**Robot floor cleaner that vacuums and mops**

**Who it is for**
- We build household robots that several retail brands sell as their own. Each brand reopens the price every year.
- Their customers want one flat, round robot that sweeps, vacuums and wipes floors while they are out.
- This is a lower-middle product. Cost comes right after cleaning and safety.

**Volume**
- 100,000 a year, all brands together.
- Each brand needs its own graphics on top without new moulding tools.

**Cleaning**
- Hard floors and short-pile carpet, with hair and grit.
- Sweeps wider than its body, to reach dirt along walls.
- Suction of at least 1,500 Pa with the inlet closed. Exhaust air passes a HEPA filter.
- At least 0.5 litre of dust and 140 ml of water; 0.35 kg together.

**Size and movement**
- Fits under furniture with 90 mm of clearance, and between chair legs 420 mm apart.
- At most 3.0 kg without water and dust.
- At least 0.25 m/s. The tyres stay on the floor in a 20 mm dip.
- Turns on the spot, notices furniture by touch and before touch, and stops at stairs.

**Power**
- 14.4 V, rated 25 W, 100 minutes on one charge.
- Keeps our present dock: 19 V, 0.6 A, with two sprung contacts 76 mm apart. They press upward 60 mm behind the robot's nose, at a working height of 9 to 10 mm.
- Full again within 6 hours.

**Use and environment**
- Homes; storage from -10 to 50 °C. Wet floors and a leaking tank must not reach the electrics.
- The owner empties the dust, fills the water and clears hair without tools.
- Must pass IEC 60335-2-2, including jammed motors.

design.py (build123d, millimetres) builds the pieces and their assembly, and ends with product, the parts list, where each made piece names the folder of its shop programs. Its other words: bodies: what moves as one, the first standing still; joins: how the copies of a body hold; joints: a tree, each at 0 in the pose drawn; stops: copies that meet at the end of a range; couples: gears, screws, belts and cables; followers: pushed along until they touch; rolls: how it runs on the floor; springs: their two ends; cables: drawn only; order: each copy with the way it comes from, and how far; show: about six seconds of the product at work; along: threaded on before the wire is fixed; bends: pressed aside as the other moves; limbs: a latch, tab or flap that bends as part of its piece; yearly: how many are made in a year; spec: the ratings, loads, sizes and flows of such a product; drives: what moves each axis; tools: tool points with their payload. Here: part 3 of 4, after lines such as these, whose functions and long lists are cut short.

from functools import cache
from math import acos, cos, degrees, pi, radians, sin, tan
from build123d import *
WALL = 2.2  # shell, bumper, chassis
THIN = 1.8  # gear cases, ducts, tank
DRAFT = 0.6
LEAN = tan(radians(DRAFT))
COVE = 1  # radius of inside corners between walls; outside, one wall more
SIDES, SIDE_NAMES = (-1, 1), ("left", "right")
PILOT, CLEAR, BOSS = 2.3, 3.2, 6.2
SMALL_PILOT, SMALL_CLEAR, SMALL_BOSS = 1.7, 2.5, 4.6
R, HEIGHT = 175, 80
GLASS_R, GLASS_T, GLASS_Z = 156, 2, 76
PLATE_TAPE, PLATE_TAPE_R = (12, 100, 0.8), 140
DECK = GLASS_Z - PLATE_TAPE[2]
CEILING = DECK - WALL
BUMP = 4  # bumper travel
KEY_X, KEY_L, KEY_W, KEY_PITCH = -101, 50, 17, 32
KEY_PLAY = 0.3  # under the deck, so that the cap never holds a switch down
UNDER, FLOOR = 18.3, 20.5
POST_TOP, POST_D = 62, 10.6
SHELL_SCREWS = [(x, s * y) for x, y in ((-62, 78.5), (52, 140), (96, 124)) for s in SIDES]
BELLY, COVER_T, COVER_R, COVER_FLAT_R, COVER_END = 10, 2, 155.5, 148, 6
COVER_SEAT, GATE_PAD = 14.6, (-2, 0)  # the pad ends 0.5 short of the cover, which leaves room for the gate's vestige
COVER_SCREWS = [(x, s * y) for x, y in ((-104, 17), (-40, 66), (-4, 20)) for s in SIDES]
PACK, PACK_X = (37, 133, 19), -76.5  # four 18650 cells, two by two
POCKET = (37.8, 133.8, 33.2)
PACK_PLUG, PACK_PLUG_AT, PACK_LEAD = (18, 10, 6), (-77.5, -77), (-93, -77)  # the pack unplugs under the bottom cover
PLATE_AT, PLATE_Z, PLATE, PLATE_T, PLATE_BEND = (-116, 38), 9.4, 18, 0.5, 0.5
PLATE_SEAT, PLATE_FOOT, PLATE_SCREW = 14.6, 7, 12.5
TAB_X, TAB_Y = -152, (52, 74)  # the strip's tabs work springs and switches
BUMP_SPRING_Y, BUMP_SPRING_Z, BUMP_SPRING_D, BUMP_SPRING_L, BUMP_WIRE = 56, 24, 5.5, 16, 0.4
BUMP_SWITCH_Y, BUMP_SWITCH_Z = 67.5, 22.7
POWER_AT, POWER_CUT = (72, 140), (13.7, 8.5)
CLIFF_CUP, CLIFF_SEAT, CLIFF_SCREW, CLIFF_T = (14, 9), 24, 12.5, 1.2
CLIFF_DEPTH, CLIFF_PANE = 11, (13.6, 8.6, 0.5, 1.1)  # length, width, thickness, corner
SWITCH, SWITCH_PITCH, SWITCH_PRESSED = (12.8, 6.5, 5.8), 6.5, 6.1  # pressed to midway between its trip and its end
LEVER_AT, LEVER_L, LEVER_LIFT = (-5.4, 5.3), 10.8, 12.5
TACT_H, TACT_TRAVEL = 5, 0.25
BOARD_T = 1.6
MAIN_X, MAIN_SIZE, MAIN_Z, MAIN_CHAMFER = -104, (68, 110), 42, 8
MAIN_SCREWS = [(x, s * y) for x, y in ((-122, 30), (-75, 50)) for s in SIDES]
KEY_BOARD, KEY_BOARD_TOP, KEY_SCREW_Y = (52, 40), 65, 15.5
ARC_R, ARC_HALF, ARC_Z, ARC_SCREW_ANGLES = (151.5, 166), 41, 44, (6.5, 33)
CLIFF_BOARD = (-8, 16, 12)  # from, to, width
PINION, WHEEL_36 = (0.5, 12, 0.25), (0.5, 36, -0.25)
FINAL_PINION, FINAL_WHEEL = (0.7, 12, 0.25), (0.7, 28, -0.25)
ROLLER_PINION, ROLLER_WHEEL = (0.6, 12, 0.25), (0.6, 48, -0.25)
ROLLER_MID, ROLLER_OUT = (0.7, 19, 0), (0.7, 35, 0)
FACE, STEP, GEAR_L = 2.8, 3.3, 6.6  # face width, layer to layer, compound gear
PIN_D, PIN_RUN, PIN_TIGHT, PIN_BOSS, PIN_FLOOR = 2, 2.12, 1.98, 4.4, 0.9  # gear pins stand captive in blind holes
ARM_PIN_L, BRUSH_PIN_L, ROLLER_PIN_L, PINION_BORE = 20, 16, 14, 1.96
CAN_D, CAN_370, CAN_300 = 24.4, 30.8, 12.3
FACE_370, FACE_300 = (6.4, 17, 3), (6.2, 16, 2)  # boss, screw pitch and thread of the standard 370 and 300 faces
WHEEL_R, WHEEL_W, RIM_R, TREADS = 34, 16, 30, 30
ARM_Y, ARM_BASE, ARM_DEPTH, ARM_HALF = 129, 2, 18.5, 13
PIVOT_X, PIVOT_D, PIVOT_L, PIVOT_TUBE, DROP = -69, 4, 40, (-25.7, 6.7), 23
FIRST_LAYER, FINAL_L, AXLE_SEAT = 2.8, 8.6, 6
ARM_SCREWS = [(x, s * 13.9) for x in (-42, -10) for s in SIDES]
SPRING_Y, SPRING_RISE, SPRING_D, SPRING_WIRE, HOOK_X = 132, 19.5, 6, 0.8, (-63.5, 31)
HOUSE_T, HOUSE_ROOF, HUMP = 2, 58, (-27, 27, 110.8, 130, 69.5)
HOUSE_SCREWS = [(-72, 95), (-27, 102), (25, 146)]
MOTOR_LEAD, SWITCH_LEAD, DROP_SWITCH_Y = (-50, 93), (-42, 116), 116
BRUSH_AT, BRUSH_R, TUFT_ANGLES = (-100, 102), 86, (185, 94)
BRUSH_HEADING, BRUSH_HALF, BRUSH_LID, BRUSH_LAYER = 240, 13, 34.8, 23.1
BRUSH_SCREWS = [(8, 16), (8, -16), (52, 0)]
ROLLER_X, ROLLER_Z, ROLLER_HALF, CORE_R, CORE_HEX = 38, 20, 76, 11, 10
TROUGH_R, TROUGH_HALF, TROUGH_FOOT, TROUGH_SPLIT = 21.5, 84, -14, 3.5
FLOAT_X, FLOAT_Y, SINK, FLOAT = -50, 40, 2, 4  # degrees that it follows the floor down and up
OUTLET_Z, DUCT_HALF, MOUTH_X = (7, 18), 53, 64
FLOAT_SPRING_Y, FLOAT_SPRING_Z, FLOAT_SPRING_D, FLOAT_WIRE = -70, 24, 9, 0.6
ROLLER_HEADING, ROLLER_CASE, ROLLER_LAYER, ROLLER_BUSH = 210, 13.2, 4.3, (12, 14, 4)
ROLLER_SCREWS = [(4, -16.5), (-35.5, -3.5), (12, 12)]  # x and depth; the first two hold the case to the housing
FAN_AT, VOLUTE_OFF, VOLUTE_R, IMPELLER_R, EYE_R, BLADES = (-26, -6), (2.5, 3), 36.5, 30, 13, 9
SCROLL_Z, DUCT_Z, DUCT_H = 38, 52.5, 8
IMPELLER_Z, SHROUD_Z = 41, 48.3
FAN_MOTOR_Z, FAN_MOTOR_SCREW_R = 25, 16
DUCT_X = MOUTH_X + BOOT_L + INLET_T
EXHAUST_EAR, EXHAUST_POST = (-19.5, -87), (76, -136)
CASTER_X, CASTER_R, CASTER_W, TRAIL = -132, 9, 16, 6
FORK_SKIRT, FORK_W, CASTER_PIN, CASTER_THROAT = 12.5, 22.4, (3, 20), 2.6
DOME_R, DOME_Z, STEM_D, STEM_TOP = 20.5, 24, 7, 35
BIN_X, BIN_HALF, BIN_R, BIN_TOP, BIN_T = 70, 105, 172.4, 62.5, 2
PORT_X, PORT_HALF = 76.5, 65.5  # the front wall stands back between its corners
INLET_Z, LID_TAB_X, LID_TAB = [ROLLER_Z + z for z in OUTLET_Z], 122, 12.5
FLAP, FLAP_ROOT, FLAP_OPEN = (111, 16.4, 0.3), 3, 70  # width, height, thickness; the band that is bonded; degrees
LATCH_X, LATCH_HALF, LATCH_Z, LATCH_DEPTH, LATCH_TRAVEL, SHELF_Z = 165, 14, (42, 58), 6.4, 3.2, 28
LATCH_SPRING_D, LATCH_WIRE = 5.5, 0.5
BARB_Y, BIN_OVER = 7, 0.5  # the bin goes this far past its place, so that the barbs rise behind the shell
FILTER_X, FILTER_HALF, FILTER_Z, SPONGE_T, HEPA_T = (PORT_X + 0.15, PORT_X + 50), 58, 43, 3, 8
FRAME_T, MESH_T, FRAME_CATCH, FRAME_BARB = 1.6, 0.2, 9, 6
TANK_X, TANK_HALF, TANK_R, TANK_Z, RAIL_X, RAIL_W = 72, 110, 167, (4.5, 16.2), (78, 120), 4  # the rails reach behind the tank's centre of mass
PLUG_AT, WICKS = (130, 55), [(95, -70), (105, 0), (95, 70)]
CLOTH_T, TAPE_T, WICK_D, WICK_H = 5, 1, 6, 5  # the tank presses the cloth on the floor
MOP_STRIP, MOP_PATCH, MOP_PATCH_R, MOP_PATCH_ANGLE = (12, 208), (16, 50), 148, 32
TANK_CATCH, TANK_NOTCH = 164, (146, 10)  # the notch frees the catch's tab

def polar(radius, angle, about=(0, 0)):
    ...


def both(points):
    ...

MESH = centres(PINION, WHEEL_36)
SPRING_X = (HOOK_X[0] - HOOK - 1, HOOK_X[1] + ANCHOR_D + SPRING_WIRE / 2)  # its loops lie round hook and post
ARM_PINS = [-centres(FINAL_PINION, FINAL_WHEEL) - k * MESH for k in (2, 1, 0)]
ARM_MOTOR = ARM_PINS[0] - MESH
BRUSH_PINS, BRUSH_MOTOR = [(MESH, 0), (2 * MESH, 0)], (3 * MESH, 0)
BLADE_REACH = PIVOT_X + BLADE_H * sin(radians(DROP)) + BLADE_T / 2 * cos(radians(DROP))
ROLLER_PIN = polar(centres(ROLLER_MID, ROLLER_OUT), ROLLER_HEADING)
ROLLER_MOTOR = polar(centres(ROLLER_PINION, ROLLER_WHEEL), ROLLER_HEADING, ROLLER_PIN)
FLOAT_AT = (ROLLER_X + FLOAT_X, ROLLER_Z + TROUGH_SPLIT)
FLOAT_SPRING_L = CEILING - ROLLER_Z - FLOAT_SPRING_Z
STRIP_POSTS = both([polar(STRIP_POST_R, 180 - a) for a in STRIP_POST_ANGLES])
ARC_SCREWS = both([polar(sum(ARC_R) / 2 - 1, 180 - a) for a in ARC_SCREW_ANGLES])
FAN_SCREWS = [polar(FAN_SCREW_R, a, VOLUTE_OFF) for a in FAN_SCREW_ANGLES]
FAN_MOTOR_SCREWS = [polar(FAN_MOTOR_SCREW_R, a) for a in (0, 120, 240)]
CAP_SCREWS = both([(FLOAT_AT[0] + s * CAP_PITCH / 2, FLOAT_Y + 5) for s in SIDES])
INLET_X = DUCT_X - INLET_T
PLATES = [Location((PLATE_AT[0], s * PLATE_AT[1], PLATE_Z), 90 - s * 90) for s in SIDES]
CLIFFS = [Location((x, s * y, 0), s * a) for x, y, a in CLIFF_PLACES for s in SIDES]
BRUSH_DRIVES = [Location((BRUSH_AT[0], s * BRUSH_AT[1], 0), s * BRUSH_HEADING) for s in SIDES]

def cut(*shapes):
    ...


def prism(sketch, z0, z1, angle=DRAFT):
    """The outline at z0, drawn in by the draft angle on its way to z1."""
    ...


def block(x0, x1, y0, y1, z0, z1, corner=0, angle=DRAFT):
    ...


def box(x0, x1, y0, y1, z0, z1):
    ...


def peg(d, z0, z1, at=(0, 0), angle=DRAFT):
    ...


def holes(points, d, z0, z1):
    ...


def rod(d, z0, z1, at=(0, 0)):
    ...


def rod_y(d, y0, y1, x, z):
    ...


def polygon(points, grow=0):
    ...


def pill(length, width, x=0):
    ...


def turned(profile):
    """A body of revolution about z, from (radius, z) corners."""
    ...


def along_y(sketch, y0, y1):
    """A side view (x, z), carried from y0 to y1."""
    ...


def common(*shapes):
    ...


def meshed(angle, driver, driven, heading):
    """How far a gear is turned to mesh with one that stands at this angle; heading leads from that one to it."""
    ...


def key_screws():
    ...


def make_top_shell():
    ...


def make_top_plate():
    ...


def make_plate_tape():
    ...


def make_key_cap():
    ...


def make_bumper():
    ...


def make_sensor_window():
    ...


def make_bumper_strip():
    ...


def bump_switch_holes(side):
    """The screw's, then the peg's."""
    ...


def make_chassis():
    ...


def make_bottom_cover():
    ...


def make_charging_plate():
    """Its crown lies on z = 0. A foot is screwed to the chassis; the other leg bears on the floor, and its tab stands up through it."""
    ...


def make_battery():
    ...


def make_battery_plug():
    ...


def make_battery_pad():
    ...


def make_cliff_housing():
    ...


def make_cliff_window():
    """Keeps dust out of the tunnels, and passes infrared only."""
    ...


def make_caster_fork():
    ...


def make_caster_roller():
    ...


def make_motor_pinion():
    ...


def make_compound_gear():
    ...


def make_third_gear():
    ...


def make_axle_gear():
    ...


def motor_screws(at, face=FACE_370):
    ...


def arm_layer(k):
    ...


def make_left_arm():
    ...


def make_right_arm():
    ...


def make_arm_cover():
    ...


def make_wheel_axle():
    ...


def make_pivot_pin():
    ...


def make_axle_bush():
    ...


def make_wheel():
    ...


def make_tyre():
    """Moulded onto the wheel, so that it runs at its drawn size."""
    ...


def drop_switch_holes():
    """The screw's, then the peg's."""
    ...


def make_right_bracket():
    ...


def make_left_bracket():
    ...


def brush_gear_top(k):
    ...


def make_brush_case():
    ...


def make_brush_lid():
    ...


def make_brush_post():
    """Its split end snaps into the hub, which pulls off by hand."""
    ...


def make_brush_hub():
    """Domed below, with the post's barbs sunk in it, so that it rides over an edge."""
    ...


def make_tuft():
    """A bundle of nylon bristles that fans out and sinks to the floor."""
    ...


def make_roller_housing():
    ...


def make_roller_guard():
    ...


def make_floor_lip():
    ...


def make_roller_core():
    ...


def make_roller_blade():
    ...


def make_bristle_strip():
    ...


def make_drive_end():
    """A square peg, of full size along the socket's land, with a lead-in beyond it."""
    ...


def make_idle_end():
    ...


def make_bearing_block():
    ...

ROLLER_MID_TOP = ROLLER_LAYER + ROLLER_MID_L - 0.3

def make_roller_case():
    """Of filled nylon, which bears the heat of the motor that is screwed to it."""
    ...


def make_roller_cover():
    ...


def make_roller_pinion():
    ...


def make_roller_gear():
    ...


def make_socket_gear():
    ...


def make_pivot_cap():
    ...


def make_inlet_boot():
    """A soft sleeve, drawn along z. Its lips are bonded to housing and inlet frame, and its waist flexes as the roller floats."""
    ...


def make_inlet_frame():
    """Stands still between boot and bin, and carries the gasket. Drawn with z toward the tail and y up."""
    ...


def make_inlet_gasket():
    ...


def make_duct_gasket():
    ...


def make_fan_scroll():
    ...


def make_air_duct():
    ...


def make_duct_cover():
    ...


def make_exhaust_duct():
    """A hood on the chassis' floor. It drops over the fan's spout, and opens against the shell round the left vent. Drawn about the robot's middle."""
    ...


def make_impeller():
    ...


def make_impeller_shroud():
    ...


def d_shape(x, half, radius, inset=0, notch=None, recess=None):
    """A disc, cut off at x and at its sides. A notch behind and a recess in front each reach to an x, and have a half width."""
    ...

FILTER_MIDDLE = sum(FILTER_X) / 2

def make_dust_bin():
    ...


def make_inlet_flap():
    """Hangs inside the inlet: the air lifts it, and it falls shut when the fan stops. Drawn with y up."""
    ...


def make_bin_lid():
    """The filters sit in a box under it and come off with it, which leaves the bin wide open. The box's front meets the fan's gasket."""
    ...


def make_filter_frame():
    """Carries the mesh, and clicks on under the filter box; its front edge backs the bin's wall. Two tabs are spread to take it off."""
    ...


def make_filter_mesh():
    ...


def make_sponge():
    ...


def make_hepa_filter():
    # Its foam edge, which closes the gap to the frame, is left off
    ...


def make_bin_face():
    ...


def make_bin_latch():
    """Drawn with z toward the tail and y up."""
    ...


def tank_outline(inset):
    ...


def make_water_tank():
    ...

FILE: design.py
def make_tank_lid():
    top = UNDER - TANK_Z[1] - 0.15
    with BuildPart() as lid:
        add([prism(tank_outline(0), 0, top, 0), block(TANK_X, RAIL_X[1] + 2, -TANK_HALF - RAIL_W, TANK_HALF + RAIL_W, 0, top, 2, 0), peg(20, 0, -2, PLUG_AT)])
        add(block(-15.3, -6, -5.3, 5.3, 0, -2, 2).moved(Pos(*PLUG_AT)))
        add(prism(tank_outline(THIN + 0.15), 0, -1.2, 0) - prism(tank_outline(THIN + 1.35), 0, -1.2, 0))
        # A sprung tab with the catch, and a lip for the finger that frees it
        add([box(TANK_NOTCH[0] - 1, TANK_CATCH + 9, -9, 9, top - 1.5, top), block(TANK_CATCH + 7.2, TANK_CATCH + 9, -9, 9, top - 1.5, -5)])
        add(along_y(polygon([(TANK_CATCH + 0.3, top - 0.1), (TANK_CATCH + 4, top - 0.1), (TANK_CATCH + 4, top + 0.95), (TANK_CATCH + 3.2, top + 0.95)]), -6, 6))
        cut(peg(16.4, top, -0.2, PLUG_AT), block(-13.5, -6, -3.5, 3.5, top, -0.2, 1).moved(Pos(*PLUG_AT)))  # seat of the plug, with a nail notch
        cut(rod(10, -2, top, PLUG_AT), rod(1, -1, top, (PLUG_AT[0], -PLUG_AT[1])))  # filler and air bleed
    return lid.part


def make_tank_plug():
    with BuildPart() as plug:
        add(turned([(0, 1.8), (7.8, 1.8), (7.8, 0), (5.3, 0), (5.3, -3), (4.6, -4), (3, -4), (3, 0), (0, 0)]))
    return plug.part


def make_wick():
    with BuildPart() as wick:
        Cylinder(WICK_D / 2, WICK_H, align=(Align.CENTER, Align.CENTER, Align.MIN))
    return wick.part


def make_mop_tape(size):
    with BuildPart() as tape:
        Box(*size, TAPE_T, align=(Align.CENTER, Align.CENTER, Align.MIN))
    return tape.part


def make_mop_cloth():
    with BuildPart() as cloth:
        extrude(d_shape(TANK_X, TANK_HALF, TANK_R), CLOTH_T, dir=(0, 0, 1))
    return cloth.part


# ---------------------------------------------------------------- boards

def main_outline():
    x, y, c = MAIN_SIZE[0] / 2, MAIN_SIZE[1] / 2, MAIN_CHAMFER
    return [(x, -y), (x, y), (c - x, y), (-x, y - c), (-x, c - y), (c - x, -y)]


def main_holes():
    return [(x - MAIN_X, y) for x, y in MAIN_SCREWS]


def bare_board(outline, screws, d=CLEAR, thickness=BOARD_T):
    with BuildPart() as board:
        extrude(outline, thickness, dir=(0, 0, 1))
        cut(*holes(screws, d, 0, thickness))
    return board.part


def rectangle(x0, x1, width):
    return [(x0, -width / 2), (x1, -width / 2), (x1, width / 2), (x0, width / 2)]


def make_main_board():
    return bare_board(polygon(main_outline()), main_holes())


def make_key_board():
    return bare_board(polygon(rectangle(-KEY_BOARD[0] / 2, KEY_BOARD[0] / 2, KEY_BOARD[1])), both([(0, KEY_SCREW_Y)]))


def make_cliff_board():
    return bare_board(polygon(rectangle(*CLIFF_BOARD)), [(CLIFF_SCREW, 0)], SMALL_CLEAR, CLIFF_T)


def make_bumper_board():
    with BuildSketch() as outline:
        with BuildLine():
            inner, outer = (CenterArc((0, 0), r, 180 - ARC_HALF, 2 * ARC_HALF) for r in ARC_R)
            Line(inner @ 0, outer @ 0)
            Line(inner @ 1, outer @ 1)
        make_face()
    return bare_board(outline.sketch, ARC_SCREWS)


# ---------------------------------------------------------------- bought parts

def screw(d, length, head, height, tip):
    with BuildPart() as part:
        add(turned([(0, -length), (tip[0] / 2, -length), (d / 2, tip[1] - length), (d / 2, 0), (head / 2, 0), (head / 2, 0.55 * height), (0.33 * head, height),
                    (0, height)]))
        cut(*[box(-0.25 * head, 0.25 * head, -0.3, 0.3, 0.45 * height, height).moved(Rot(0, 0, a)) for a in (0, 90)])
    return part.part


@cache
def make_tapping_screw(d, length):
    return screw(d, length, round(1.9 * d, 1), 0.83 * d, (0.2 * d, 0.8 * d))


def make_motor_screw(face):
    d = face[2]
    return screw(d, 4, {2: 4, 3: 5.6}[d], 0.8 * d, (0.76 * d, 0.12 * d))


def make_dowel(d, length):
    with BuildPart() as pin:
        add(rod(d, 0, length))
        chamfer(pin.edges().filter_by(GeomType.CIRCLE), d / 10)
    return pin.part


def make_ring(bore, outside, length):
    """A bush, a washer, or the room that a coil spring takes."""
    with BuildPart() as ring:
        add(rod(outside, 0, length))
        cut(rod(bore, 0, length))
    return ring.part


def make_suspension_spring():
    """The room that its coils take, and a loop at each end."""
    length, bore, wire = SPRING_X[1] - SPRING_X[0], SPRING_D - 2 * SPRING_WIRE, SPRING_WIRE
    start = bore + wire / 2
    with BuildPart() as spring:
        add(along_y(pill(length, SPRING_D - 0.1).moved(Location((0, length / 2, 0), 90)), -wire / 2, wire / 2))
        cut(*[rod_y(bore, -wire, wire, 0, z) for z in (start - bore / 2, length - start + bore / 2)], rod(2 * SPRING_D, start + wire, length - start - wire))
        add(make_ring(bore, SPRING_D, length - 2 * start).moved(Pos(0, 0, start)))
    return spring.part


def make_motor(length, face=FACE_370, encoder=False):
    with BuildPart() as motor:
        add(rod(CAN_D, -length, 0))
        fillet(motor.edges().filter_by(GeomType.CIRCLE), 0.8)
        add([rod(face[0], 0, 1.2), *[box(s * 9 - 0.2, s * 9 + 0.2, -1.2, 1.2, -length - 2.5, -length) for s in SIDES]])
        if encoder:  # Hall board, and the cap over its magnet disc
            add([rod(CAN_D - 1, -length - 3.7, -length - 2.5), rod(14, -length - 8, -length - 3.7)])
        cut(rod(2.04, -3, 2), *holes(motor_screws((0, 0), face), face[2], -3, 0))
    return motor.part


def make_motor_shaft(length):
    with BuildPart() as shaft:
        add(rod(2, -2.9, length))
        chamfer(shaft.edges().group_by(Axis.Z)[-1], 0.2)
    return shaft.part


def make_fan_stator():
    """The driver board with its three ears, and the wound stator on it."""
    with BuildPart() as stator:
        add([rod(28, -2, 0), *holes(FAN_MOTOR_SCREWS, 6.4, -2, 0), rod(8, 0, 2), rod(17, 2, 9)])
        cut(rod(3.04, -1, 9), *holes(FAN_MOTOR_SCREWS, SMALL_CLEAR, -2, 0))
    return stator.part


def make_fan_rotor():
    with BuildPart() as rotor:
        add(turned([(0, -0.9), (1.5, -0.9), (1.5, 9.1), (3, 9.1), (3, 10), (9, 10), (9, 1.5), (11, 1.5), (11, 10.5), (10, 11.5), (1.5, 11.5), (1.5, 22.3),
                    (0, 22.3)]))
    return rotor.part


def make_switch_case():
    length, height, thickness = SWITCH
    with BuildPart() as case:
        add(box(-length / 2, length / 2, -1.5, height - 1.5, 0, thickness))
        chamfer(case.edges().filter_by(Axis.Z), 0.4)
        add([box(x - 0.25, x + 0.25, -5, -1.5, thickness / 2 - 0.6, thickness / 2 + 0.6) for x in (-5.08, 0, 5.08)])
        cut(*holes([(s * SWITCH_PITCH / 2, 0) for s in SIDES], 2, 0, thickness), rod(1.3, 1.2, thickness - 1.2, LEVER_AT))
    return case.part


def make_switch_lever():
    middle = SWITCH[2] / 2
    with BuildPart() as lever, Locations(Location((*LEVER_AT, 0), LEVER_LIFT)):
        add([rod(1.2, middle - 1.6, middle + 1.6), box(0, LEVER_L, -0.15, 0.15, middle - 1.6, middle + 1.6)])
    return lever.part


def make_tact_body():
    with BuildPart() as body:
        add([box(-3, 3, -3, 3, 0, 3.5), *[box(-4.5, 4.5, s * 2.25 - 0.35, s * 2.25 + 0.35, 0, 0.3) for s in SIDES]])
        cut(rod(3.7, 2.45, 3.5))
    return body.part


def make_tact_button():
    with BuildPart() as button:
        add(rod(3.5, 2.45 + TACT_TRAVEL, TACT_H))
    return button.part


def make_power_housing():
    length, width, panel = POWER_CUT[0] - 0.3, POWER_CUT[1] - 0.3, FLOOR - UNDER
    with BuildPart() as housing:
        add([block(-7.5, 7.5, -5.25, 5.25, 0, 1.5, 1, 0), box(-length / 2, length / 2, -width / 2, width / 2, -10.5, 0),
             *[box(x - 0.4, x + 0.4, -1.4, 1.4, -16.5, -10.5) for x in (0, 5)]])
        add([along_y(polygon([(s * (length / 2 - 0.1), -panel + 0.2), (s * (length / 2 + 0.6), -panel - 0.4), (s * (length / 2 - 0.1), -7)]), -1.9, 1.9)
             for s in SIDES])
        cut(box(-5.6, 5.6, -3.4, 3.4, -4, 2), rod_y(1.3, -3.85, 3.85, 0, 0.75))
    return housing.part


def make_power_rocker():
    with BuildPart() as rocker, Locations(Location((0, 0, 0.75), (0, 11, 0))):
        add([common(rod_y(10.9, -3.25, 3.25, 0, 0), along_y(polygon([(0, 1.05), (-6, 2.2), (-6, -2), (6, -2), (6, 2.2)]), -4, 4)), rod_y(1.2, -3.8, 3.8, 0, 0)])
    return rocker.part


def make_switch_boot():
    """A soft cap, bonded to the chassis round the power switch. The rocker is pressed through it, and has room both ways."""
    x, y = 7.8, 5.55
    with BuildPart() as boot:
        add([block(-x - 2.8, x + 2.8, -y - 2.8, y + 2.8, 0, 0.8, 2, 0), block(-x - 0.8, x + 0.8, -y - 0.8, y + 0.8, 0, 4.9, 1.8)])
        cut(block(-x, x, -y, y, 0, 4.1, 1))
    return boot.part


# ---------------------------------------------------------------- places

FLIP = Rot(180, 0, 0)
ARMS = [Pos(0, s * ARM_Y, WHEEL_R) * Rot(-s * 90, 0, 0) for s in SIDES]
ROLLER = Pos(ROLLER_X, 0, ROLLER_Z)
ROLLER_TURN = 45
ROLLER_AXIS = ROLLER * Rot(-90, 0, 0) * Rot(0, 0, ROLLER_TURN)
GEARBOX = ROLLER * Pos(0, TROUGH_HALF, 0) * Rot(-90, 0, 0)
FAN = Pos(*FAN_AT)
BRUSHES = [Location((BRUSH_AT[0], s * BRUSH_AT[1], 0), a) for s, a in zip(SIDES, TUFT_ANGLES)]
SWITCH_PLACES = ((TAB_X + BUMP, BUMP_SWITCH_Y, BUMP_SWITCH_Z), (BLADE_REACH, DROP_SWITCH_Y, HOUSE_ROOF - SWITCH[2]))
SWITCHES = [Pos(x + SWITCH_PRESSED, s * y, z + SWITCH[2] / 2) * Rot(90 - s * 90, 0, 0) * Location((0, 0, -SWITCH[2] / 2), 90) for x, y, z in SWITCH_PLACES
            for s in SIDES]
POWER = Pos(*POWER_AT, UNDER) * FLIP
KEYS = [Pos(KEY_X + s * KEY_PITCH / 2, 0, KEY_BOARD_TOP) for s in SIDES]
FILTER_AT = Pos(FILTER_MIDDLE, 0, FILTER_Z)
FLAP_Z = INLET_Z[1] + FLAP_ROOT
FLAP_AT = Pos(PORT_X + BIN_T + (BIN_TOP - FLAP_Z) * LEAN, 0, FLAP_Z) * Rot(0, -DRAFT, 0) * Plane.YZ.location
PLATE_TAPES = [Location((*polar(PLATE_TAPE_R, a), DECK), a) for a in range(0, 360, 45)] + [Pos(x, 0, DECK) for x in (-52, 52)]
MOP_PATCHES = [Location((*polar(MOP_PATCH_R if s else TANK_NOTCH[0] - 12, s * MOP_PATCH_ANGLE), TANK_Z[0] - TAPE_T), s * MOP_PATCH_ANGLE) for s in (-1, 0, 1)]

ARM_TURNS = [0]
for pair in [(PINION, WHEEL_36)] * 3 + [(FINAL_PINION, FINAL_WHEEL)]:
    ARM_TURNS.append(meshed(ARM_TURNS[-1], *pair, 0))
BRUSH_TURNS = [[a - s * BRUSH_HEADING] for s, a in zip(SIDES, TUFT_ANGLES)]
for turns in BRUSH_TURNS:
    for _ in range(3):
        turns.append(meshed(turns[-1], WHEEL_36, PINION, 0))
ROLLER_MID_TURN = meshed(ROLLER_TURN, ROLLER_OUT, ROLLER_MID, ROLLER_HEADING)
ROLLER_MOTOR_TURN = meshed(ROLLER_MID_TURN, ROLLER_WHEEL, ROLLER_PINION, ROLLER_HEADING)


def at(point, z, turn=0):
    return Location((*point, z), turn)


if __name__ == "__main__":
    gear, pinion, motor_screw = make_compound_gear(), make_motor_pinion(), make_motor_screw(FACE_370)
    third_gear, axle_gear, axle, arm_cover, wheel_motor, motor_shaft = make_third_gear(), make_axle_gear(), make_wheel_axle(), make_arm_cover(), make_motor(CAN_370, encoder=True), make_motor_shaft(8)
    brush_case, brush_lid, brush_post, brush_hub, brush_motor, tuft = make_brush_case(), make_brush_lid(), make_brush_post(), make_brush_hub(), make_motor(CAN_300, FACE_300), make_tuft()
    cliff_housing, cliff_board, switch_case, switch_lever, plate = make_cliff_housing(), make_cliff_board(), make_switch_case(), make_switch_lever(), make_charging_plate()
    st29, st29_long, st29_short, st22, st22_long = (make_tapping_screw(*size) for size in ((2.9, 9.5), (2.9, 22), (2.9, 8), (2.2, 8), (2.2, 22)))
    assembly = Compound(children=[
        Pos() * make_chassis(),  # Chassis-1
        Pos() * make_top_shell(),  # Top shell-1
        Pos(0, 0, GLASS_Z) * make_top_plate(),  # Top plate-1
        *[place * make_plate_tape() for place in PLATE_TAPES],  # Plate tape
        Pos(KEY_X, 0) * make_key_cap(),  # Key cap-1
        Pos() * make_bumper(),  # Bumper-1
        Pos() * make_sensor_window(),  # Sensor window-1
        Pos() * make_bumper_strip(),  # Bumper strip-1
        Pos() * make_bottom_cover(),  # Bottom cover-1

        *[at(p, POST_TOP - WALL) * FLIP * st29 for p in SHELL_SCREWS],  # Shell screw
        *[at(p, POST_TOP - WALL) * FLIP * st29 for p in STRIP_POSTS],  # Strip screw
        *[at(p, COVER_SEAT - 2) * FLIP * st29 for p in COVER_SCREWS],  # Cover screw
        *[Pos(TAB_X, s * BUMP_SPRING_Y, BUMP_SPRING_Z) * Rot(0, 90, 0) * make_ring(BUMP_SPRING_D - 2 * BUMP_WIRE, BUMP_SPRING_D, BUMP_SPRING_L) for s in SIDES],  # Bumper spring
        *[place * switch_case for place in SWITCHES],  # Microswitch
        *[place * switch_lever for place in SWITCHES],  # Switch lever
        *[at(bump_switch_holes(s)[0], BUMP_SWITCH_Z + SWITCH[2]) * make_tapping_screw(1.7, 10) for s in SIDES],  # Switch screw
        *[at(p, HOUSE_ROOF - SWITCH[2]) * FLIP * make_tapping_screw(1.7, 10) for p in both(drop_switch_holes()[:1])],  # Switch screw
        POWER * make_power_housing(),  # Power switch-1
        POWER * make_power_rocker(),  # Power rocker-1
        POWER * make_switch_boot(),  # Switch boot-1
        Pos(PACK_X, 0, BELLY + COVER_T) * make_battery(),  # Battery-1
        at(PACK_PLUG_AT, UNDER) * make_battery_plug(),  # Battery plug-1
        Pos(PACK_X, 0, POCKET[2]) * make_battery_pad(),  # Battery pad-1
        *[place * plate for place in PLATES],  # Charging plate
        *[place * Pos(0, -PLATE_SCREW, PLATE_SEAT - PLATE_T - PLATE_Z) * FLIP * st22 for place in PLATES],  # Plate screw
        Pos(MAIN_X, 0, MAIN_Z) * make_main_board(),  # Main board-1
        Pos(0, 0, ARC_Z) * make_bumper_board(),  # Bumper board-1
        Pos(KEY_X, 0, KEY_BOARD_TOP - BOARD_T) * make_key_board(),  # Key board-1
        *[place * make_tact_body() for place in KEYS],  # Key switch
        *[place * make_tact_button() for place in KEYS],  # Key switch button
        *[at(p, MAIN_Z + BOARD_T) * st29_short for p in MAIN_SCREWS],  # Board screw
        *[at(p, ARC_Z + BOARD_T) * st29_short for p in ARC_SCREWS],  # Board screw
        *[at(p, KEY_BOARD_TOP - BOARD_T) * FLIP * st29_short for p in key_screws()],  # Board screw
        *[place * Pos(0, 0, CLIFF_SEAT) * cliff_housing for place in CLIFFS],  # Cliff housing
        *[place * Pos(0, 0, CLIFF_SEAT - CLIFF_DEPTH - CLIFF_PANE[2]) * make_cliff_window() for place in CLIFFS],  # Cliff window
        *[place * Pos(0, 0, CLIFF_SEAT + CLIFF_T) * cliff_board for place in CLIFFS],  # Cliff board
        *[place * Pos(CLIFF_SCREW, 0, CLIFF_SEAT + 2 * CLIFF_T) * st22 for place in CLIFFS],  # Cliff screw
        Pos(CASTER_X, 0) * make_caster_fork(),  # Caster fork-1
        Pos(CASTER_X + TRAIL, 0, CASTER_R) * Rot(90, 0, 0) * make_caster_roller(),  # Caster roller-1
        Pos(CASTER_X + TRAIL, CASTER_PIN[1] / 2, CASTER_R) * Rot(90, 0, 0) * make_dowel(*CASTER_PIN),  # Caster pin-1
        Pos(CASTER_X, 0, STEM_TOP + 0.3) * make_ring(3.2, 9, 0.8),  # Caster washer-1
        Pos(CASTER_X, 0, STEM_TOP + 1.1) * st29,  # Caster screw-1
        Pos() * make_left_bracket(),  # Left bracket-1
        Pos() * make_right_bracket(),  # Right bracket-1
        ARMS[0] * make_left_arm(),  # Left arm-1
        ARMS[1] * make_right_arm(),  # Right arm-1
        *[arm * Pos(0, 0, ARM_DEPTH) * arm_cover for arm in ARMS],  # Arm cover
        *[arm * at(p, ARM_DEPTH + THIN) * st22 for arm in ARMS for p in ARM_SCREWS],  # Arm screw
        *[arm * Pos(ARM_MOTOR, 0) * wheel_motor for arm in ARMS],  # Wheel motor
        *[arm * Pos(ARM_MOTOR, 0) * motor_shaft for arm in ARMS],  # Wheel motor shaft
        *[arm * at(p, ARM_BASE) * motor_screw for arm in ARMS for p in motor_screws((ARM_MOTOR, 0))],  # Motor screw
        *[arm * Pos(ARM_MOTOR, 0, FIRST_LAYER - 0.5) * pinion for arm in ARMS],  # Motor pinion
        *[arm * at((ARM_PINS[k], 0), arm_layer(k), ARM_TURNS[k + 1]) * gear for arm in ARMS for k in (0, 1)],  # Compound gear
        *[arm * at((ARM_PINS[2], 0), arm_layer(2), ARM_TURNS[3]) * third_gear for arm in ARMS],  # Third gear
        *[arm * at((0, 0), arm_layer(3) + 5, ARM_TURNS[4]) * axle_gear for arm in ARMS],  # Axle gear
        *[arm * Pos(x, 0, PIN_FLOOR) * make_dowel(PIN_D, ARM_PIN_L) for arm in ARMS for x in ARM_PINS],  # Arm gear pin
        *[arm * Pos(0, 0, AXLE_SEAT) * make_axle_bush() for arm in ARMS],  # Axle bush
        *[arm * axle for arm in ARMS],  # Wheel axle
        *[arm * make_wheel() for arm in ARMS],  # Wheel
        *[arm * make_tyre() for arm in ARMS],  # Tyre
        *[arm * Pos(PIVOT_X, 0, (sum(PIVOT_TUBE) - PIVOT_L) / 2) * make_pivot_pin() for arm in ARMS],  # Pivot pin
        *[Pos(SPRING_X[0], s * SPRING_Y, WHEEL_R + SPRING_RISE) * Plane.YZ.location * make_suspension_spring() for s in SIDES],  # Suspension spring
        *[Pos(x, s * y, FLOOR + WALL) * st29 for s in SIDES for x, y in HOUSE_SCREWS],  # Bracket screw
        *[drive * brush_case for drive in BRUSH_DRIVES],  # Brush case
        *[drive * Pos(0, 0, BRUSH_LID) * brush_lid for drive in BRUSH_DRIVES],  # Brush lid
        *[drive * at(BRUSH_MOTOR, BRUSH_LID + THIN) * FLIP * brush_motor for drive in BRUSH_DRIVES],  # Brush motor
        *[drive * at(BRUSH_MOTOR, BRUSH_LID + THIN) * FLIP * motor_shaft for drive in BRUSH_DRIVES],  # Brush motor shaft
        *[drive * at(p, BRUSH_LID) * FLIP * make_motor_screw(FACE_300) for drive in BRUSH_DRIVES for p in motor_screws(BRUSH_MOTOR, FACE_300)],  # Brush motor screw
        *[drive * at(BRUSH_MOTOR, brush_gear_top(1) - FACE - 0.5, turns[3]) * pinion for drive, turns in zip(BRUSH_DRIVES, BRUSH_TURNS)],  # Motor pinion
        *[drive * at(p, brush_gear_top(k), turns[k + 1]) * FLIP * gear for drive, turns in zip(BRUSH_DRIVES, BRUSH_TURNS) for k, p in enumerate(BRUSH_PINS)],  # Compound gear
        *[drive * at(p, UNDER + PIN_FLOOR) * make_dowel(PIN_D, BRUSH_PIN_L) for drive in BRUSH_DRIVES for p in BRUSH_PINS],  # Brush gear pin
        *[drive * Pos(0, 0, FLOOR + THIN - 6) * make_ring(6, 10, 6) for drive in BRUSH_DRIVES],  # Brush bush
        *[drive * at(p, BRUSH_LID + THIN) * make_tapping_screw(2.9, 16) for drive in BRUSH_DRIVES for p in BRUSH_SCREWS],  # Drive screw
        *[brush * brush_post for brush in BRUSHES],  # Brush post
        *[brush * brush_hub for brush in BRUSHES],  # Brush hub
        *[brush * Rot(0, 0, 120 * k) * tuft for brush in BRUSHES for k in range(3)],  # Tuft
        ROLLER * make_roller_housing(),  # Roller housing-1
        ROLLER * make_roller_guard(),  # Roller guard-1
        ROLLER * Rot(90, 0, 0) * make_floor_lip(),  # Floor lip-1
        ROLLER_AXIS * make_roller_core(),  # Roller core-1
        *[ROLLER_AXIS * Rot(0, 0, a) * make_roller_blade() for a in (0, 180)],  # Roller blade
        *[ROLLER_AXIS * Rot(0, 0, a) * make_bristle_strip() for a in (90, 270)],  # Bristle strip
        ROLLER_AXIS * Pos(0, 0, ROLLER_HALF) * make_drive_end(),  # Drive end-1
        ROLLER_AXIS * FLIP * Pos(0, 0, ROLLER_HALF) * make_idle_end(),  # Idle end-1
        ROLLER * Pos(0, 2.2 - TROUGH_HALF) * Rot(90, 0, 0) * make_bearing_block(),  # Bearing block-1
        GEARBOX * make_roller_case(),  # Roller case-1
        GEARBOX * Pos(0, 0, ROLLER_CASE) * make_roller_cover(),  # Roller cover-1
        GEARBOX * make_ring(*ROLLER_BUSH),  # Roller bush-1
        GEARBOX * Rot(0, 0, ROLLER_TURN) * make_socket_gear(),  # Socket gear-1
        GEARBOX * at(ROLLER_PIN, ROLLER_MID_TOP, ROLLER_MID_TURN) * FLIP * make_roller_gear(),  # Roller gear-1
        GEARBOX * at(ROLLER_PIN, PIN_FLOOR) * make_dowel(PIN_D, ROLLER_PIN_L),  # Roller gear pin-1
        GEARBOX * at(ROLLER_MOTOR, ROLLER_MID_TOP - 3.8, ROLLER_MOTOR_TURN) * make_roller_pinion(),  # Roller pinion-1
        GEARBOX * at(ROLLER_MOTOR, 0) * make_motor(CAN_370),  # Roller motor-1
        GEARBOX * at(ROLLER_MOTOR, 0) * make_motor_shaft(13),  # Roller motor shaft-1
        *[GEARBOX * at(p, 2) * motor_screw for p in motor_screws(ROLLER_MOTOR)],  # Motor screw
        *[GEARBOX * at(p, ROLLER_CASE + THIN) * st22_long for p in ROLLER_SCREWS[:2]],  # Gearbox screw
        GEARBOX * at(ROLLER_SCREWS[2], ROLLER_CASE + THIN) * st22,  # Roller cover screw-1
        *[Pos(FLOAT_AT[0], s * (FLOAT_Y + 5), FLOAT_AT[1] + 2.65) * make_pivot_cap() for s in SIDES],  # Pivot cap
        *[at(p, FLOAT_AT[1] + 4.65) * st22 for p in CAP_SCREWS],  # Cap screw
        Pos(MOUTH_X, 0, sum(INLET_Z) / 2) * Plane.YZ.location * make_inlet_boot(),  # Inlet boot-1
        Pos(INLET_X, 0) * Plane.YZ.location * make_inlet_frame(),  # Inlet frame-1
        Pos(DUCT_X, 0, sum(INLET_Z) / 2) * Plane.YZ.location * make_inlet_gasket(),  # Inlet gasket-1
        ROLLER * Pos(0, FLOAT_SPRING_Y, FLOAT_SPRING_Z) * make_ring(FLOAT_SPRING_D - 2 * FLOAT_WIRE, FLOAT_SPRING_D, FLOAT_SPRING_L),  # Float spring-1
        FAN * make_fan_scroll(),  # Fan scroll-1
        FAN * make_air_duct(),  # Air duct-1
        FAN * Pos(0, 0, DUCT_Z + DUCT_H) * make_duct_cover(),  # Duct cover-1
        Pos(DUCT_X, 0, DUCT_Z + DUCT_H / 2) * Plane.YZ.location * make_duct_gasket(),  # Duct gasket-1
        FAN * make_impeller(),  # Impeller-1
        FAN * Pos(0, 0, SHROUD_Z) * make_impeller_shroud(),  # Impeller shroud-1
        FAN * Pos(0, 0, FAN_MOTOR_Z) * make_fan_stator(),  # Fan stator-1
        FAN * Pos(0, 0, FAN_MOTOR_Z) * make_fan_rotor(),  # Fan rotor-1
        *[FAN * at(p, FAN_MOTOR_Z - 2) * FLIP * st22 for p in FAN_MOTOR_SCREWS],  # Fan motor screw
        *[FAN * at(p, DUCT_Z) * st29_long for p in FAN_SCREWS],  # Fan screw
        Pos() * make_exhaust_duct(),  # Exhaust duct-1
        *[at(p, z) * st29 for p, z in ((EXHAUST_EAR, FLOOR + WALL), (EXHAUST_POST, DUCT_Z + THIN))],  # Exhaust screw
        Pos() * make_dust_bin(),  # Dust bin-1
        FLAP_AT * make_inlet_flap(),  # Inlet flap-1
        Pos(0, 0, BIN_TOP) * make_bin_lid(),  # Bin lid-1
        Pos() * make_bin_face(),  # Bin face-1
        Pos(LATCH_X, 0) * Plane.YZ.location * make_bin_latch(),  # Bin latch-1
        Pos(LATCH_X, 0, SHELF_Z) * make_ring(LATCH_SPRING_D - 2 * LATCH_WIRE, LATCH_SPRING_D, LATCH_Z[0] - SHELF_Z),  # Latch spring-1
        Pos(0, 0, FILTER_Z) * make_filter_frame(),  # Filter frame-1
        FILTER_AT * Pos(1.1, 0, -FRAME_T - MESH_T) * make_filter_mesh(),  # Filter mesh-1
        FILTER_AT * make_sponge(),  # Sponge-1
        FILTER_AT * Pos(0, 0, SPONGE_T) * make_hepa_filter(),  # HEPA filter-1
        Pos() * make_water_tank(),  # Water tank-1
        Pos(0, 0, TANK_Z[1]) * make_tank_lid(),  # Tank lid-1
        at(PLUG_AT, TANK_Z[1] - 0.2) * make_tank_plug(),  # Tank plug-1
        *[at(p, TANK_Z[0] - 0.5) * make_wick() for p in WICKS],  # Wick
        *[place * make_mop_tape(MOP_PATCH) for place in MOP_PATCHES],  # Mop tape
        Pos(TANK_X + COVE + THIN + MOP_STRIP[0] / 2, 0, TANK_Z[0] - TAPE_T) * make_mop_tape(MOP_STRIP),  # Mop edge tape-1
        Pos() * make_mop_cloth(),  # Mop cloth-1
    ])


# ---------------------------------------------------------------- product

UP, DOWN, FRONT, REAR, LEFT, RIGHT = [0, 0, 1], [0, 0, -1], [-1, 0, 0], [1, 0, 0], [0, -1, 0], [0, 1, 0]
WHITE, DARK, GREY, NATURAL = "#f4f4f4 plastic", "#26272a plastic", "#6d7178 plastic", "#ecebe2 plastic"
POM = "acetal (POM)"

MADE = {
    ("ABS", WHITE): ["Top shell", "Bumper", "Key cap"],
    ("ABS", "#3a3b3d plastic"): ["Bumper strip", "Bin face"],
    ("PC", "#2b1d19 plastic"): ["Sensor window", "Cliff window"],
    ("ABS", "clear"): ["Dust bin", "Bin lid"],
    ("ABS", DARK): ["Chassis", "Bottom cover", "Left bracket", "Right bracket", "Wheel", "Brush case", "Roller housing",
                    "Roller core", "Impeller", "Impeller shroud", "Water tank", "Tank lid", "Cliff housing"],
    ("ABS", GREY): ["Fan scroll", "Air duct", "Duct cover", "Exhaust duct", "Inlet frame", "Roller guard", "Filter frame", "Bin latch"],
    (POM, NATURAL): ["Compound gear", "Third gear", "Roller gear", "Bearing block", "Pivot cap"],
    (POM, DARK): ["Caster fork", "Arm cover", "Brush lid", "Roller cover"],
    ("PA6-GF30", DARK): ["Left arm", "Right arm", "Roller case"],
    ("PA6", NATURAL): ["Motor pinion", "Roller pinion", "Axle gear", "Brush post", "Socket gear", "Drive end", "Idle end", "Caster roller"],
    ("PA6", DARK): ["Brush hub"],
    ("TPE", "black rubber"): ["Tyre", "Inlet boot", "Switch boot"],  # the boots in a grade of 30 Shore A
    ("rubber EPDM", "grey rubber"): ["Roller blade", "Floor lip", "Inlet flap"],
    ("silicone", "grey rubber"): ["Tank plug"],
    ("foam", "black foam"): ["Inlet gasket", "Duct gasket", "Battery pad", "Sponge"],
    ("felt", "white felt"): ["Wick"],
    ("fabric", "#8fb4d0 fabric"): ["Mop cloth"],
    ("brass C260", "nickel"): ["Charging plate"],
    ("cold-heading steel C10C", "zinc steel"): ["Wheel axle", "Pivot pin"],
    ("stainless steel 304", "stainless steel"): ["Bumper spring", "Latch spring", "Float spring"],
    ("spring steel", "steel"): ["Suspension spring"],
    ("FR4", "green"): ["Main board", "Bumper board", "Key board", "Cliff board"],
}
STANDARD = {
    "TAPPING 2.9x9.5": ["Shell screw", "Strip screw", "Bracket screw", "Caster screw", "Cover screw", "Exhaust screw"], "TAPPING 2.9x8": ["Board screw"],
    "TAPPING 2.9x16": ["Drive screw"], "TAPPING 2.9x22": ["Fan screw"],
    "TAPPING 2.2x8": ["Cliff screw", "Arm screw", "Cap screw", "Fan motor screw", "Roller cover screw", "Plate screw"],
    "TAPPING 2.2x22": ["Gearbox screw"], "TAPPING 1.7x10": ["Switch screw"],
    "ISO7045 M3x4": ["Motor screw"], "ISO7045 M2x4": ["Brush motor screw"],  # with a patch of thread lock
    "ISO2338 2x20": ["Arm gear pin"], "ISO2338 2x16": ["Brush gear pin"], "ISO2338 2x14": ["Roller gear pin"], "ISO2338 3x20": ["Caster pin"],
}


def bought(name, material, finish, grams, **more):
    return {"bought": name, "material": material, "finish": finish, "grams": grams, **more}


def motor(piece, name, grams, face=FACE_370):
    threads = [{"male": False, "d": face[2], "pitch": {2: 0.4, 3: 0.5}[face[2]], "from": [x, y, 0], "to": [x, y, -3]} for x, y in motor_screws((0, 0), face)]
    return {piece: bought(name, "steel", "zinc steel", grams, threads=threads), f"{piece} shaft": bought(name, "steel", "steel", 0.3)}


FAN_MOTOR = "brushless fan motor 14.4 V 15 W, 16500 rpm, outer rotor on ball bearings, knurled shaft, with driver board"
MICROSWITCH = "snap-action detector switch with hinged lever, 12.8 x 6.5 x 5.8, 30 V 0.1 A"
TACT = "tactile switch 6 x 6 x 5, surface mount, 1.6 N"
ROCKER = "rectangular rocker switch 15 x 10.5, cut-out 13.5 x 8.5, 1-pole, 6 A"
pieces = {name: {"folder": name.lower().replace(" ", "_"), "material": material, "finish": finish} for (material, finish), names in MADE.items()
          for name in names}
pieces |= {name: {"bought": size} for size, names in STANDARD.items() for name in names}
# The motors' shafts are knurled for pinion or impeller, and drawn plain
pieces |= motor("Wheel motor", "brushed DC motor 370, 12 V 2 W, 6000 rpm, knurled shaft, with magnet disc and Hall encoder", 58)
pieces |= motor("Brush motor", "brushed DC motor 300, 12 V 0.5 W, 4300 rpm, knurled shaft", 22, FACE_300)
pieces |= motor("Roller motor", "brushed DC motor 370, 12 V 0.6 A, 4.5 W at the shaft, 7500 rpm, knurled shaft", 52)
pieces |= {
    "Top plate": bought("toughened glass 312 x 2, edges ground, printed white on the back", "glass", "#f4f4f4 paint", 378),
    "Battery": bought("lithium-ion battery pack 14.4 V 3000 mAh, four 18650 cells, with protection board and thermistor", "plastic", "#2460c8 plastic", 200),
    "Battery plug": bought("keyed wire-to-wire connector, 3-way, 7 A, plug and socket", "pa66", "black plastic", 1.2),
    "Fan stator": bought(FAN_MOTOR, "steel", "green", 22), "Fan rotor": bought(FAN_MOTOR, "steel", "zinc steel", 16),
    "Microswitch": bought(MICROSWITCH, "pbt", "black plastic", 0.5), "Switch lever": bought(MICROSWITCH, "stainless steel 301", "stainless steel", 0.1),
    "Key switch": bought(TACT, "pa6", "black plastic", 0.25), "Key switch button": bought(TACT, "pom", "grey plastic", 0.03),
    "Power switch": bought(ROCKER, "pa66", "black plastic", 1.4), "Power rocker": bought(ROCKER, "pa66", "black plastic", 0.5),
    "Axle bush": bought("flanged sintered bush 4 x 8 x 8, flange 12 x 2", "sintered bronze", "bronze", 2.8),
    "Brush bush": bought("sintered bronze bush 6 x 10 x 6", "sintered bronze", "bronze", 2),
    "Roller bush": bought("plain bush 12 x 14 x 4, plastic, dry-running", "pa66", "grey plastic", 0.2),
    "Caster washer": bought("large washer ISO 7093 M3, 3.2 x 9 x 0.8", "steel", "zinc steel", 0.35),
    "Tuft": bought("bundle of nylon bristles 0.2 x 75", "nylon bristle", "#141414 plastic", 0.6),
    "Bristle strip": bought("nylon strip brush 152 x 13", "nylon bristle", "#141414 plastic", 4),
    "HEPA filter": bought("pleated HEPA filter H13, 112 x 46 x 8, with foam edge", "paper", "white paper", 9),
    "Filter mesh": bought("woven nylon filter mesh 112 x 46, 0.2 mm openings", "nylon mesh", "white fabric", 0.4),
    "Mop tape": bought("hook-and-loop tape 16 x 50, both halves", "fabric", "grey fabric", 0.6),
    "Mop edge tape": bought("hook-and-loop tape 12 x 208, both halves", "fabric", "grey fabric", 1.9),
    "Plate tape": bought("double-sided acrylic foam tape 12 x 100 x 0.8", "foam", "white foam", 0.7),
}


def some(name, *numbers):
    return [f"{name}-{n}" for n in numbers]


def run(name, first, last):
    return some(name, *range(first, last + 1))


def put(copies, way=None, travel=30, **more):
    return {"put": [copies] if isinstance(copies, str) else copies, **({"from": way, "travel": travel} if way else {}), **more}


def spot(place, x=0, y=0, z=0):
    return [round(v, 3) for v in (place * Pos(x, y, z)).position]


def hinge(name, on, point, axis, **more):
    return {"name": name, "type": "hinge", "on": on, "moves": name, "at": list(point), "axis": axis, **more}


def slide(name, on, point, axis, travel, start=0, **more):
    return {**hinge(name, on, point, axis, range=[start, travel], **more), "type": "slide"}


def mesh(follows, drive, copies, gears):
    """copies and gears: the follower's, then the driver's."""
    return {"follows": follows, "drive": drive, "ratio": -gears[1][1] / gears[0][1], "between": copies}


def stop(joint, value, *copies):
    return {"joint": joint, "at": value, "between": list(copies)}


bodies = {
    "frame": ["Chassis-1"],
    "bumper": ["Bumper-1", "Sensor window-1", "Bumper strip-1", *run("Strip screw", 1, 4)],
    "key": ["Key cap-1", *run("Key switch button", 1, 2)],
    "power rocker": ["Power rocker-1"],
    "caster": ["Caster fork-1", "Caster pin-1", "Caster washer-1", "Caster screw-1"], "caster roller": ["Caster roller-1"],
    "roller float": ["Roller housing-1", "Roller guard-1", "Floor lip-1", "Bearing block-1", "Roller case-1", "Roller cover-1", "Roller bush-1",
                     "Roller gear pin-1", "Roller motor-1",
                     *run("Motor screw", 5, 6), *run("Gearbox screw", 1, 2), "Roller cover screw-1"],
    "roller": ["Roller core-1", *run("Roller blade", 1, 2), *run("Bristle strip", 1, 2), "Drive end-1", "Idle end-1", "Socket gear-1"],
    "roller gear": ["Roller gear-1"], "roller rotor": ["Roller motor shaft-1", "Roller pinion-1"],
    "fan": ["Fan rotor-1", "Impeller-1", "Impeller shroud-1"],
    "bin": ["Dust bin-1", "Bin lid-1", "Bin face-1", "Latch spring-1", "Inlet flap-1", "Filter frame-1", "Filter mesh-1", "Sponge-1", "HEPA filter-1"],
    "latch": ["Bin latch-1"],
}
joints = [
    slide("bumper", "frame", [-R, 0, FLOOR], REAR, BUMP),  # it also slews a third of a degree when one corner is struck
    # The cap rocks to press one switch or the other, and the buttons don't follow it up through its play
    slide("key", "frame", [KEY_X, 0, DECK], DOWN, TACT_TRAVEL, -KEY_PLAY, holds_by=["Key switch-1", "Key switch button-1"]),
    hinge("power rocker", "frame", spot(POWER, z=0.75), RIGHT, range=[0, 22], holds_by=["Power switch-1", "Power rocker-1"]),
    hinge("caster", "frame", [CASTER_X, 0, DOME_Z], UP), hinge("caster roller", "caster", [CASTER_X + TRAIL, 0, CASTER_R], LEFT),
    hinge("roller float", "frame", [FLOAT_AT[0], 0, FLOAT_AT[1]], LEFT, range=[-SINK, FLOAT], holds_by="load"),  # as drawn, the floor carries its skids
    hinge("roller", "roller float", spot(ROLLER), LEFT), hinge("roller gear", "roller float", spot(GEARBOX, *ROLLER_PIN, 8), LEFT),
    hinge("roller rotor", "roller float", spot(GEARBOX, *ROLLER_MOTOR), LEFT),
    hinge("fan", "frame", spot(FAN, z=SCROLL_Z), DOWN),
    slide("bin", "frame", [BIN_X + 50, 0, FLOOR], REAR, 110, -BIN_OVER, comes_out=True, after={"latch": LATCH_TRAVEL}),
    slide("latch", "bin", [LATCH_X, 0, LATCH_Z[0]], DOWN, LATCH_TRAVEL),
]
couples = [mesh("roller gear", "roller", ["Roller gear-1", "Socket gear-1"], (ROLLER_MID, ROLLER_OUT)),
           mesh("roller rotor", "roller gear", ["Roller pinion-1", "Roller gear-1"], (ROLLER_PINION, ROLLER_WHEEL))]
stops = [stop("bumper", 0, "Bumper strip-1", "Chassis-1"), stop("bumper", BUMP, "Bumper strip-1", "Chassis-1"),
         stop("key", -KEY_PLAY, "Key cap-1", "Top shell-1"), stop("key", TACT_TRAVEL, "Key switch button-1", "Key switch-1"),
         stop("roller float", -SINK, "Roller housing-1", "Chassis-1"), stop("roller float", FLOAT, "Roller housing-1", "Air duct-1"),
         stop("bin", -BIN_OVER, "Dust bin-1", "Chassis-1"), stop("latch", 0, "Bin latch-1", "Bin face-1"), stop("latch", LATCH_TRAVEL, "Bin latch-1", "Bin face-1")]
springs = [{"copy": "Latch spring-1", "from": ["bin", [LATCH_X, 0, SHELF_Z]], "to": ["latch", [LATCH_X, 0, LATCH_Z[0]]]},
           {"copy": "Float spring-1", "from": ["roller float", spot(ROLLER, 0, FLOAT_SPRING_Y, FLOAT_SPRING_Z)],
            "to": ["frame", [ROLLER_X, FLOAT_SPRING_Y, CEILING]]}]
drives = [{"joint": "roller", "by": ["Roller motor-1", "Roller motor shaft-1"], "rated": 0.035, "peak": 0.1, "speed": 6100},
          {"joint": "fan", "by": ["Fan stator-1", "Fan rotor-1"], "rated": 0.007, "peak": 0.015, "speed": 99000}]
joins = [
    *[[copy, other, "glue"] for copy in run("Plate tape", 1, len(PLATE_TAPES)) for other in ("Top shell-1", "Top plate-1")],
    *[[f"Cliff window-{n}", f"Cliff housing-{n}", "glue"] for n in range(1, 5)],
    ["Sensor window-1", "Bumper-1", "glue"], ["Battery pad-1", "Chassis-1", "glue"],
    ["Power switch-1", "Chassis-1", "snap"], ["Switch boot-1", "Chassis-1", "glue"],
    *[[copy, "Key board-1", "solder"] for copy in run("Key switch", 1, 2)], ["Caster pin-1", "Caster fork-1", "snap"],
    ["Drive end-1", "Roller core-1", "glue"], ["Idle end-1", "Roller core-1", "glue"], ["Floor lip-1", "Roller guard-1", "glue"],
    ["Roller bush-1", "Roller case-1", "press"], ["Roller gear pin-1", "Roller case-1", "press"],
    ["Roller pinion-1", "Roller motor shaft-1", "press"], ["Roller guard-1", "Roller housing-1", "snap"],
    ["Inlet boot-1", "Inlet frame-1", "glue"], ["Inlet gasket-1", "Inlet frame-1", "glue"],  # the boot's other lip is bonded to the roller housing
    ["Impeller-1", "Fan rotor-1", "press"], ["Impeller shroud-1", "Impeller-1", "weld"], ["Duct cover-1", "Air duct-1", "weld"],
    ["Duct gasket-1", "Air duct-1", "glue"],
    ["Bin face-1", "Dust bin-1", "glue"], ["Inlet flap-1", "Dust bin-1", "glue"], ["Bin lid-1", "Dust bin-1", "snap"],
    ["Filter frame-1", "Bin lid-1", "snap"], ["Filter mesh-1", "Filter frame-1", "glue"],
    ["Tank lid-1", "Water tank-1", "weld"], ["Tank plug-1", "Tank lid-1", "press"], ["Tank lid-1", "Chassis-1", "snap"],
    *[[copy, "Water tank-1", "press"] for copy in run("Wick", 1, 3)],
    *[[copy, other, how] for copy in [*run("Mop tape", 1, 3), "Mop edge tape-1"] for other, how in (("Water tank-1", "glue"), ("Mop cloth-1", "sew"))],
]
followers, modules = [], []

for n, (s, side) in enumerate(zip(SIDES, SIDE_NAMES), 1):
    place, drive, out, inward = ARMS[n - 1], BRUSH_DRIVES[n - 1], [0, s, 0], [0, -s, 0]
    arm, bracket = f"{side.title()} arm-1", f"{side.title()} bracket-1"
    of = lambda *names: [f"{name}-{n}" for name in names]

    # Wheel module
    train = [f"{side} {name}" for name in ("wheel rotor", "first gear", "second gear", "third gear", "wheel")]
    gears = [*of("Motor pinion"), *run("Compound gear", 2 * n - 1, 2 * n), *of("Third gear", "Axle gear")]
    pins, cover_screws, face_screws = run("Arm gear pin", 3 * n - 2, 3 * n), run("Arm screw", 4 * n - 3, 4 * n), run("Motor screw", 2 * n - 1, 2 * n)
    bodies[f"{side} arm"] = [arm, *of("Arm cover", "Wheel motor", "Axle bush", "Pivot pin"), *pins, *cover_screws, *face_screws]
    bodies |= {body: [copy] for body, copy in zip(train, gears)}
    bodies[train[0]] += of("Wheel motor shaft")
    bodies[train[4]] += of("Wheel axle", "Wheel", "Tyre")
    joints.append(hinge(f"{side} arm", "frame", spot(place, PIVOT_X), RIGHT, range=[0, DROP], lifted=True))
    joints += [hinge(body, f"{side} arm", spot(place, x, 0, 5), LEFT) for body, x in zip(train, (ARM_MOTOR, *ARM_PINS, 0))]
    couples += [mesh(train[k], train[k + 1], gears[k:k + 2], (FINAL_PINION, FINAL_WHEEL) if k == 3 else (PINION, WHEEL_36)) for k in (3, 2, 1, 0)]
    stops += [stop(f"{side} arm", value, arm, bracket) for value in (0, DROP)]
    springs.append({"copy": f"Suspension spring-{n}", "from": [f"{side} arm", [SPRING_X[0], s * SPRING_Y, WHEEL_R + SPRING_RISE]],
                    "to": ["frame", [SPRING_X[1], s * SPRING_Y, WHEEL_R + SPRING_RISE]]})
    drives.append({"joint": train[4], "by": of("Wheel motor", "Wheel motor shaft"), "rated": 0.16, "peak": 0.4, "speed": 505})
    joins += [[*pair, "press"] for pair in (of("Motor pinion", "Wheel motor shaft"), of("Axle gear", "Wheel axle"), of("Wheel", "Wheel axle"),
                                            (f"Axle bush-{n}", arm), (f"Pivot pin-{n}", arm), *[(pin, arm) for pin in pins])]
    joins.append([*of("Tyre", "Wheel"), "overmould"])
    modules += [
        {"group": f"{side} wheel", "steps": [put(of("Wheel")), put(of("Tyre"), inward), put(of("Wheel axle"), inward, 45)]},
        {"group": f"{side} arm", "steps": [put(arm), put(of("Axle bush"), out), put(pins, out), put(of("Wheel motor", "Wheel motor shaft"), inward),
                                           put(face_screws, out),
                                           put(gears[0], out), put(f"@{side} wheel", inward), *[put(copy, out) for copy in gears[1:]],
                                           put(of("Arm cover"), out), put(cover_screws, out), put(of("Suspension spring"), REAR)]},
        # The spring goes in slack on the arm's hook, and is drawn onto its post through the rear window once the pin is in; it is listed at its fitted length
        {"group": f"{side} module",
         "steps": [put(bracket), put([f"Microswitch-{n + 2}", f"Switch lever-{n + 2}"], DOWN, 45), put(f"Switch screw-{n + 2}", DOWN, 45),
                   put(f"@{side} arm", DOWN, 60), put(of("Pivot pin"), out, 60)]}]

    # Side brush
    train = [f"{side} {name}" for name in ("brush", "brush second gear", "brush first gear", "brush rotor")]
    gears = [*of("Brush post"), *run("Compound gear", 2 * n + 3, 2 * n + 4), f"Motor pinion-{n + 2}"]
    pins, tufts = run("Brush gear pin", 2 * n - 1, 2 * n), run("Tuft", 3 * n - 2, 3 * n)
    bodies |= {body: [copy] for body, copy in zip(train, gears)}
    bodies[train[0]] += of("Brush hub") + tufts
    bodies[train[3]] += of("Brush motor shaft")
    joints += [hinge(body, "frame", spot(drive, k * MESH, 0, BRUSH_LAYER), [0, 0, s]) for k, body in enumerate(train)]
    couples += [mesh(train[k + 1], train[k], [gears[k + 1], gears[k]], (PINION, WHEEL_36)) for k in range(3)]
    drives.append({"joint": train[0], "by": of("Brush motor", "Brush motor shaft"), "rated": 0.022, "peak": 0.08, "speed": 955})
    joins += [[*pair, "press"] for pair in ((gears[3], f"Brush motor shaft-{n}"), of("Brush bush", "Brush case"), *[(pin, f"Brush case-{n}") for pin in pins])]
    joins += [[f"Brush hub-{n}", copy, "overmould"] for copy in tufts]
    joins.append([*of("Brush hub", "Brush post"), "snap"])
    modules += [
        {"group": f"{side} brush lid",
         "steps": [put(of("Brush lid")), put(of("Brush motor", "Brush motor shaft"), UP), put(run("Brush motor screw", 2 * n - 1, 2 * n), DOWN),
                   put(gears[3], DOWN)]},
        {"group": f"{side} brush drive",
         "steps": [put(of("Brush case")), put(of("Brush bush"), UP), put(pins, UP), *[put(copy, UP, 40) for copy in gears[:3]], put(f"@{side} brush lid", UP)]},
        {"group": f"{side} brush", "steps": [put(of("Brush hub")), *[put(copy, [*polar(1, TUFT_ANGLES[n - 1] + 120 * k), 0], 20) for k,
                                                                     copy in enumerate(tufts)]]}]

    # Bumper and drop switches
    for number, body, presser in ((n, f"{side} bumper switch", "Bumper strip-1"), (n + 2, f"{side} drop switch", arm)):
        bodies[body] = [f"Switch lever-{number}"]
        joints.append(hinge(body, "frame", spot(SWITCHES[number - 1], *LEVER_AT, SWITCH[2] / 2), [0, 0, -s], range=[0, 10.5]))
        followers.append({"joint": body, "between": [f"Switch lever-{number}", presser], "toward": -1})
    springs.append({"copy": f"Bumper spring-{n}", "from": ["bumper", [TAB_X, s * BUMP_SPRING_Y, BUMP_SPRING_Z]],
                    "to": ["frame", [TAB_X + BUMP_SPRING_L, s * BUMP_SPRING_Y, BUMP_SPRING_Z]]})
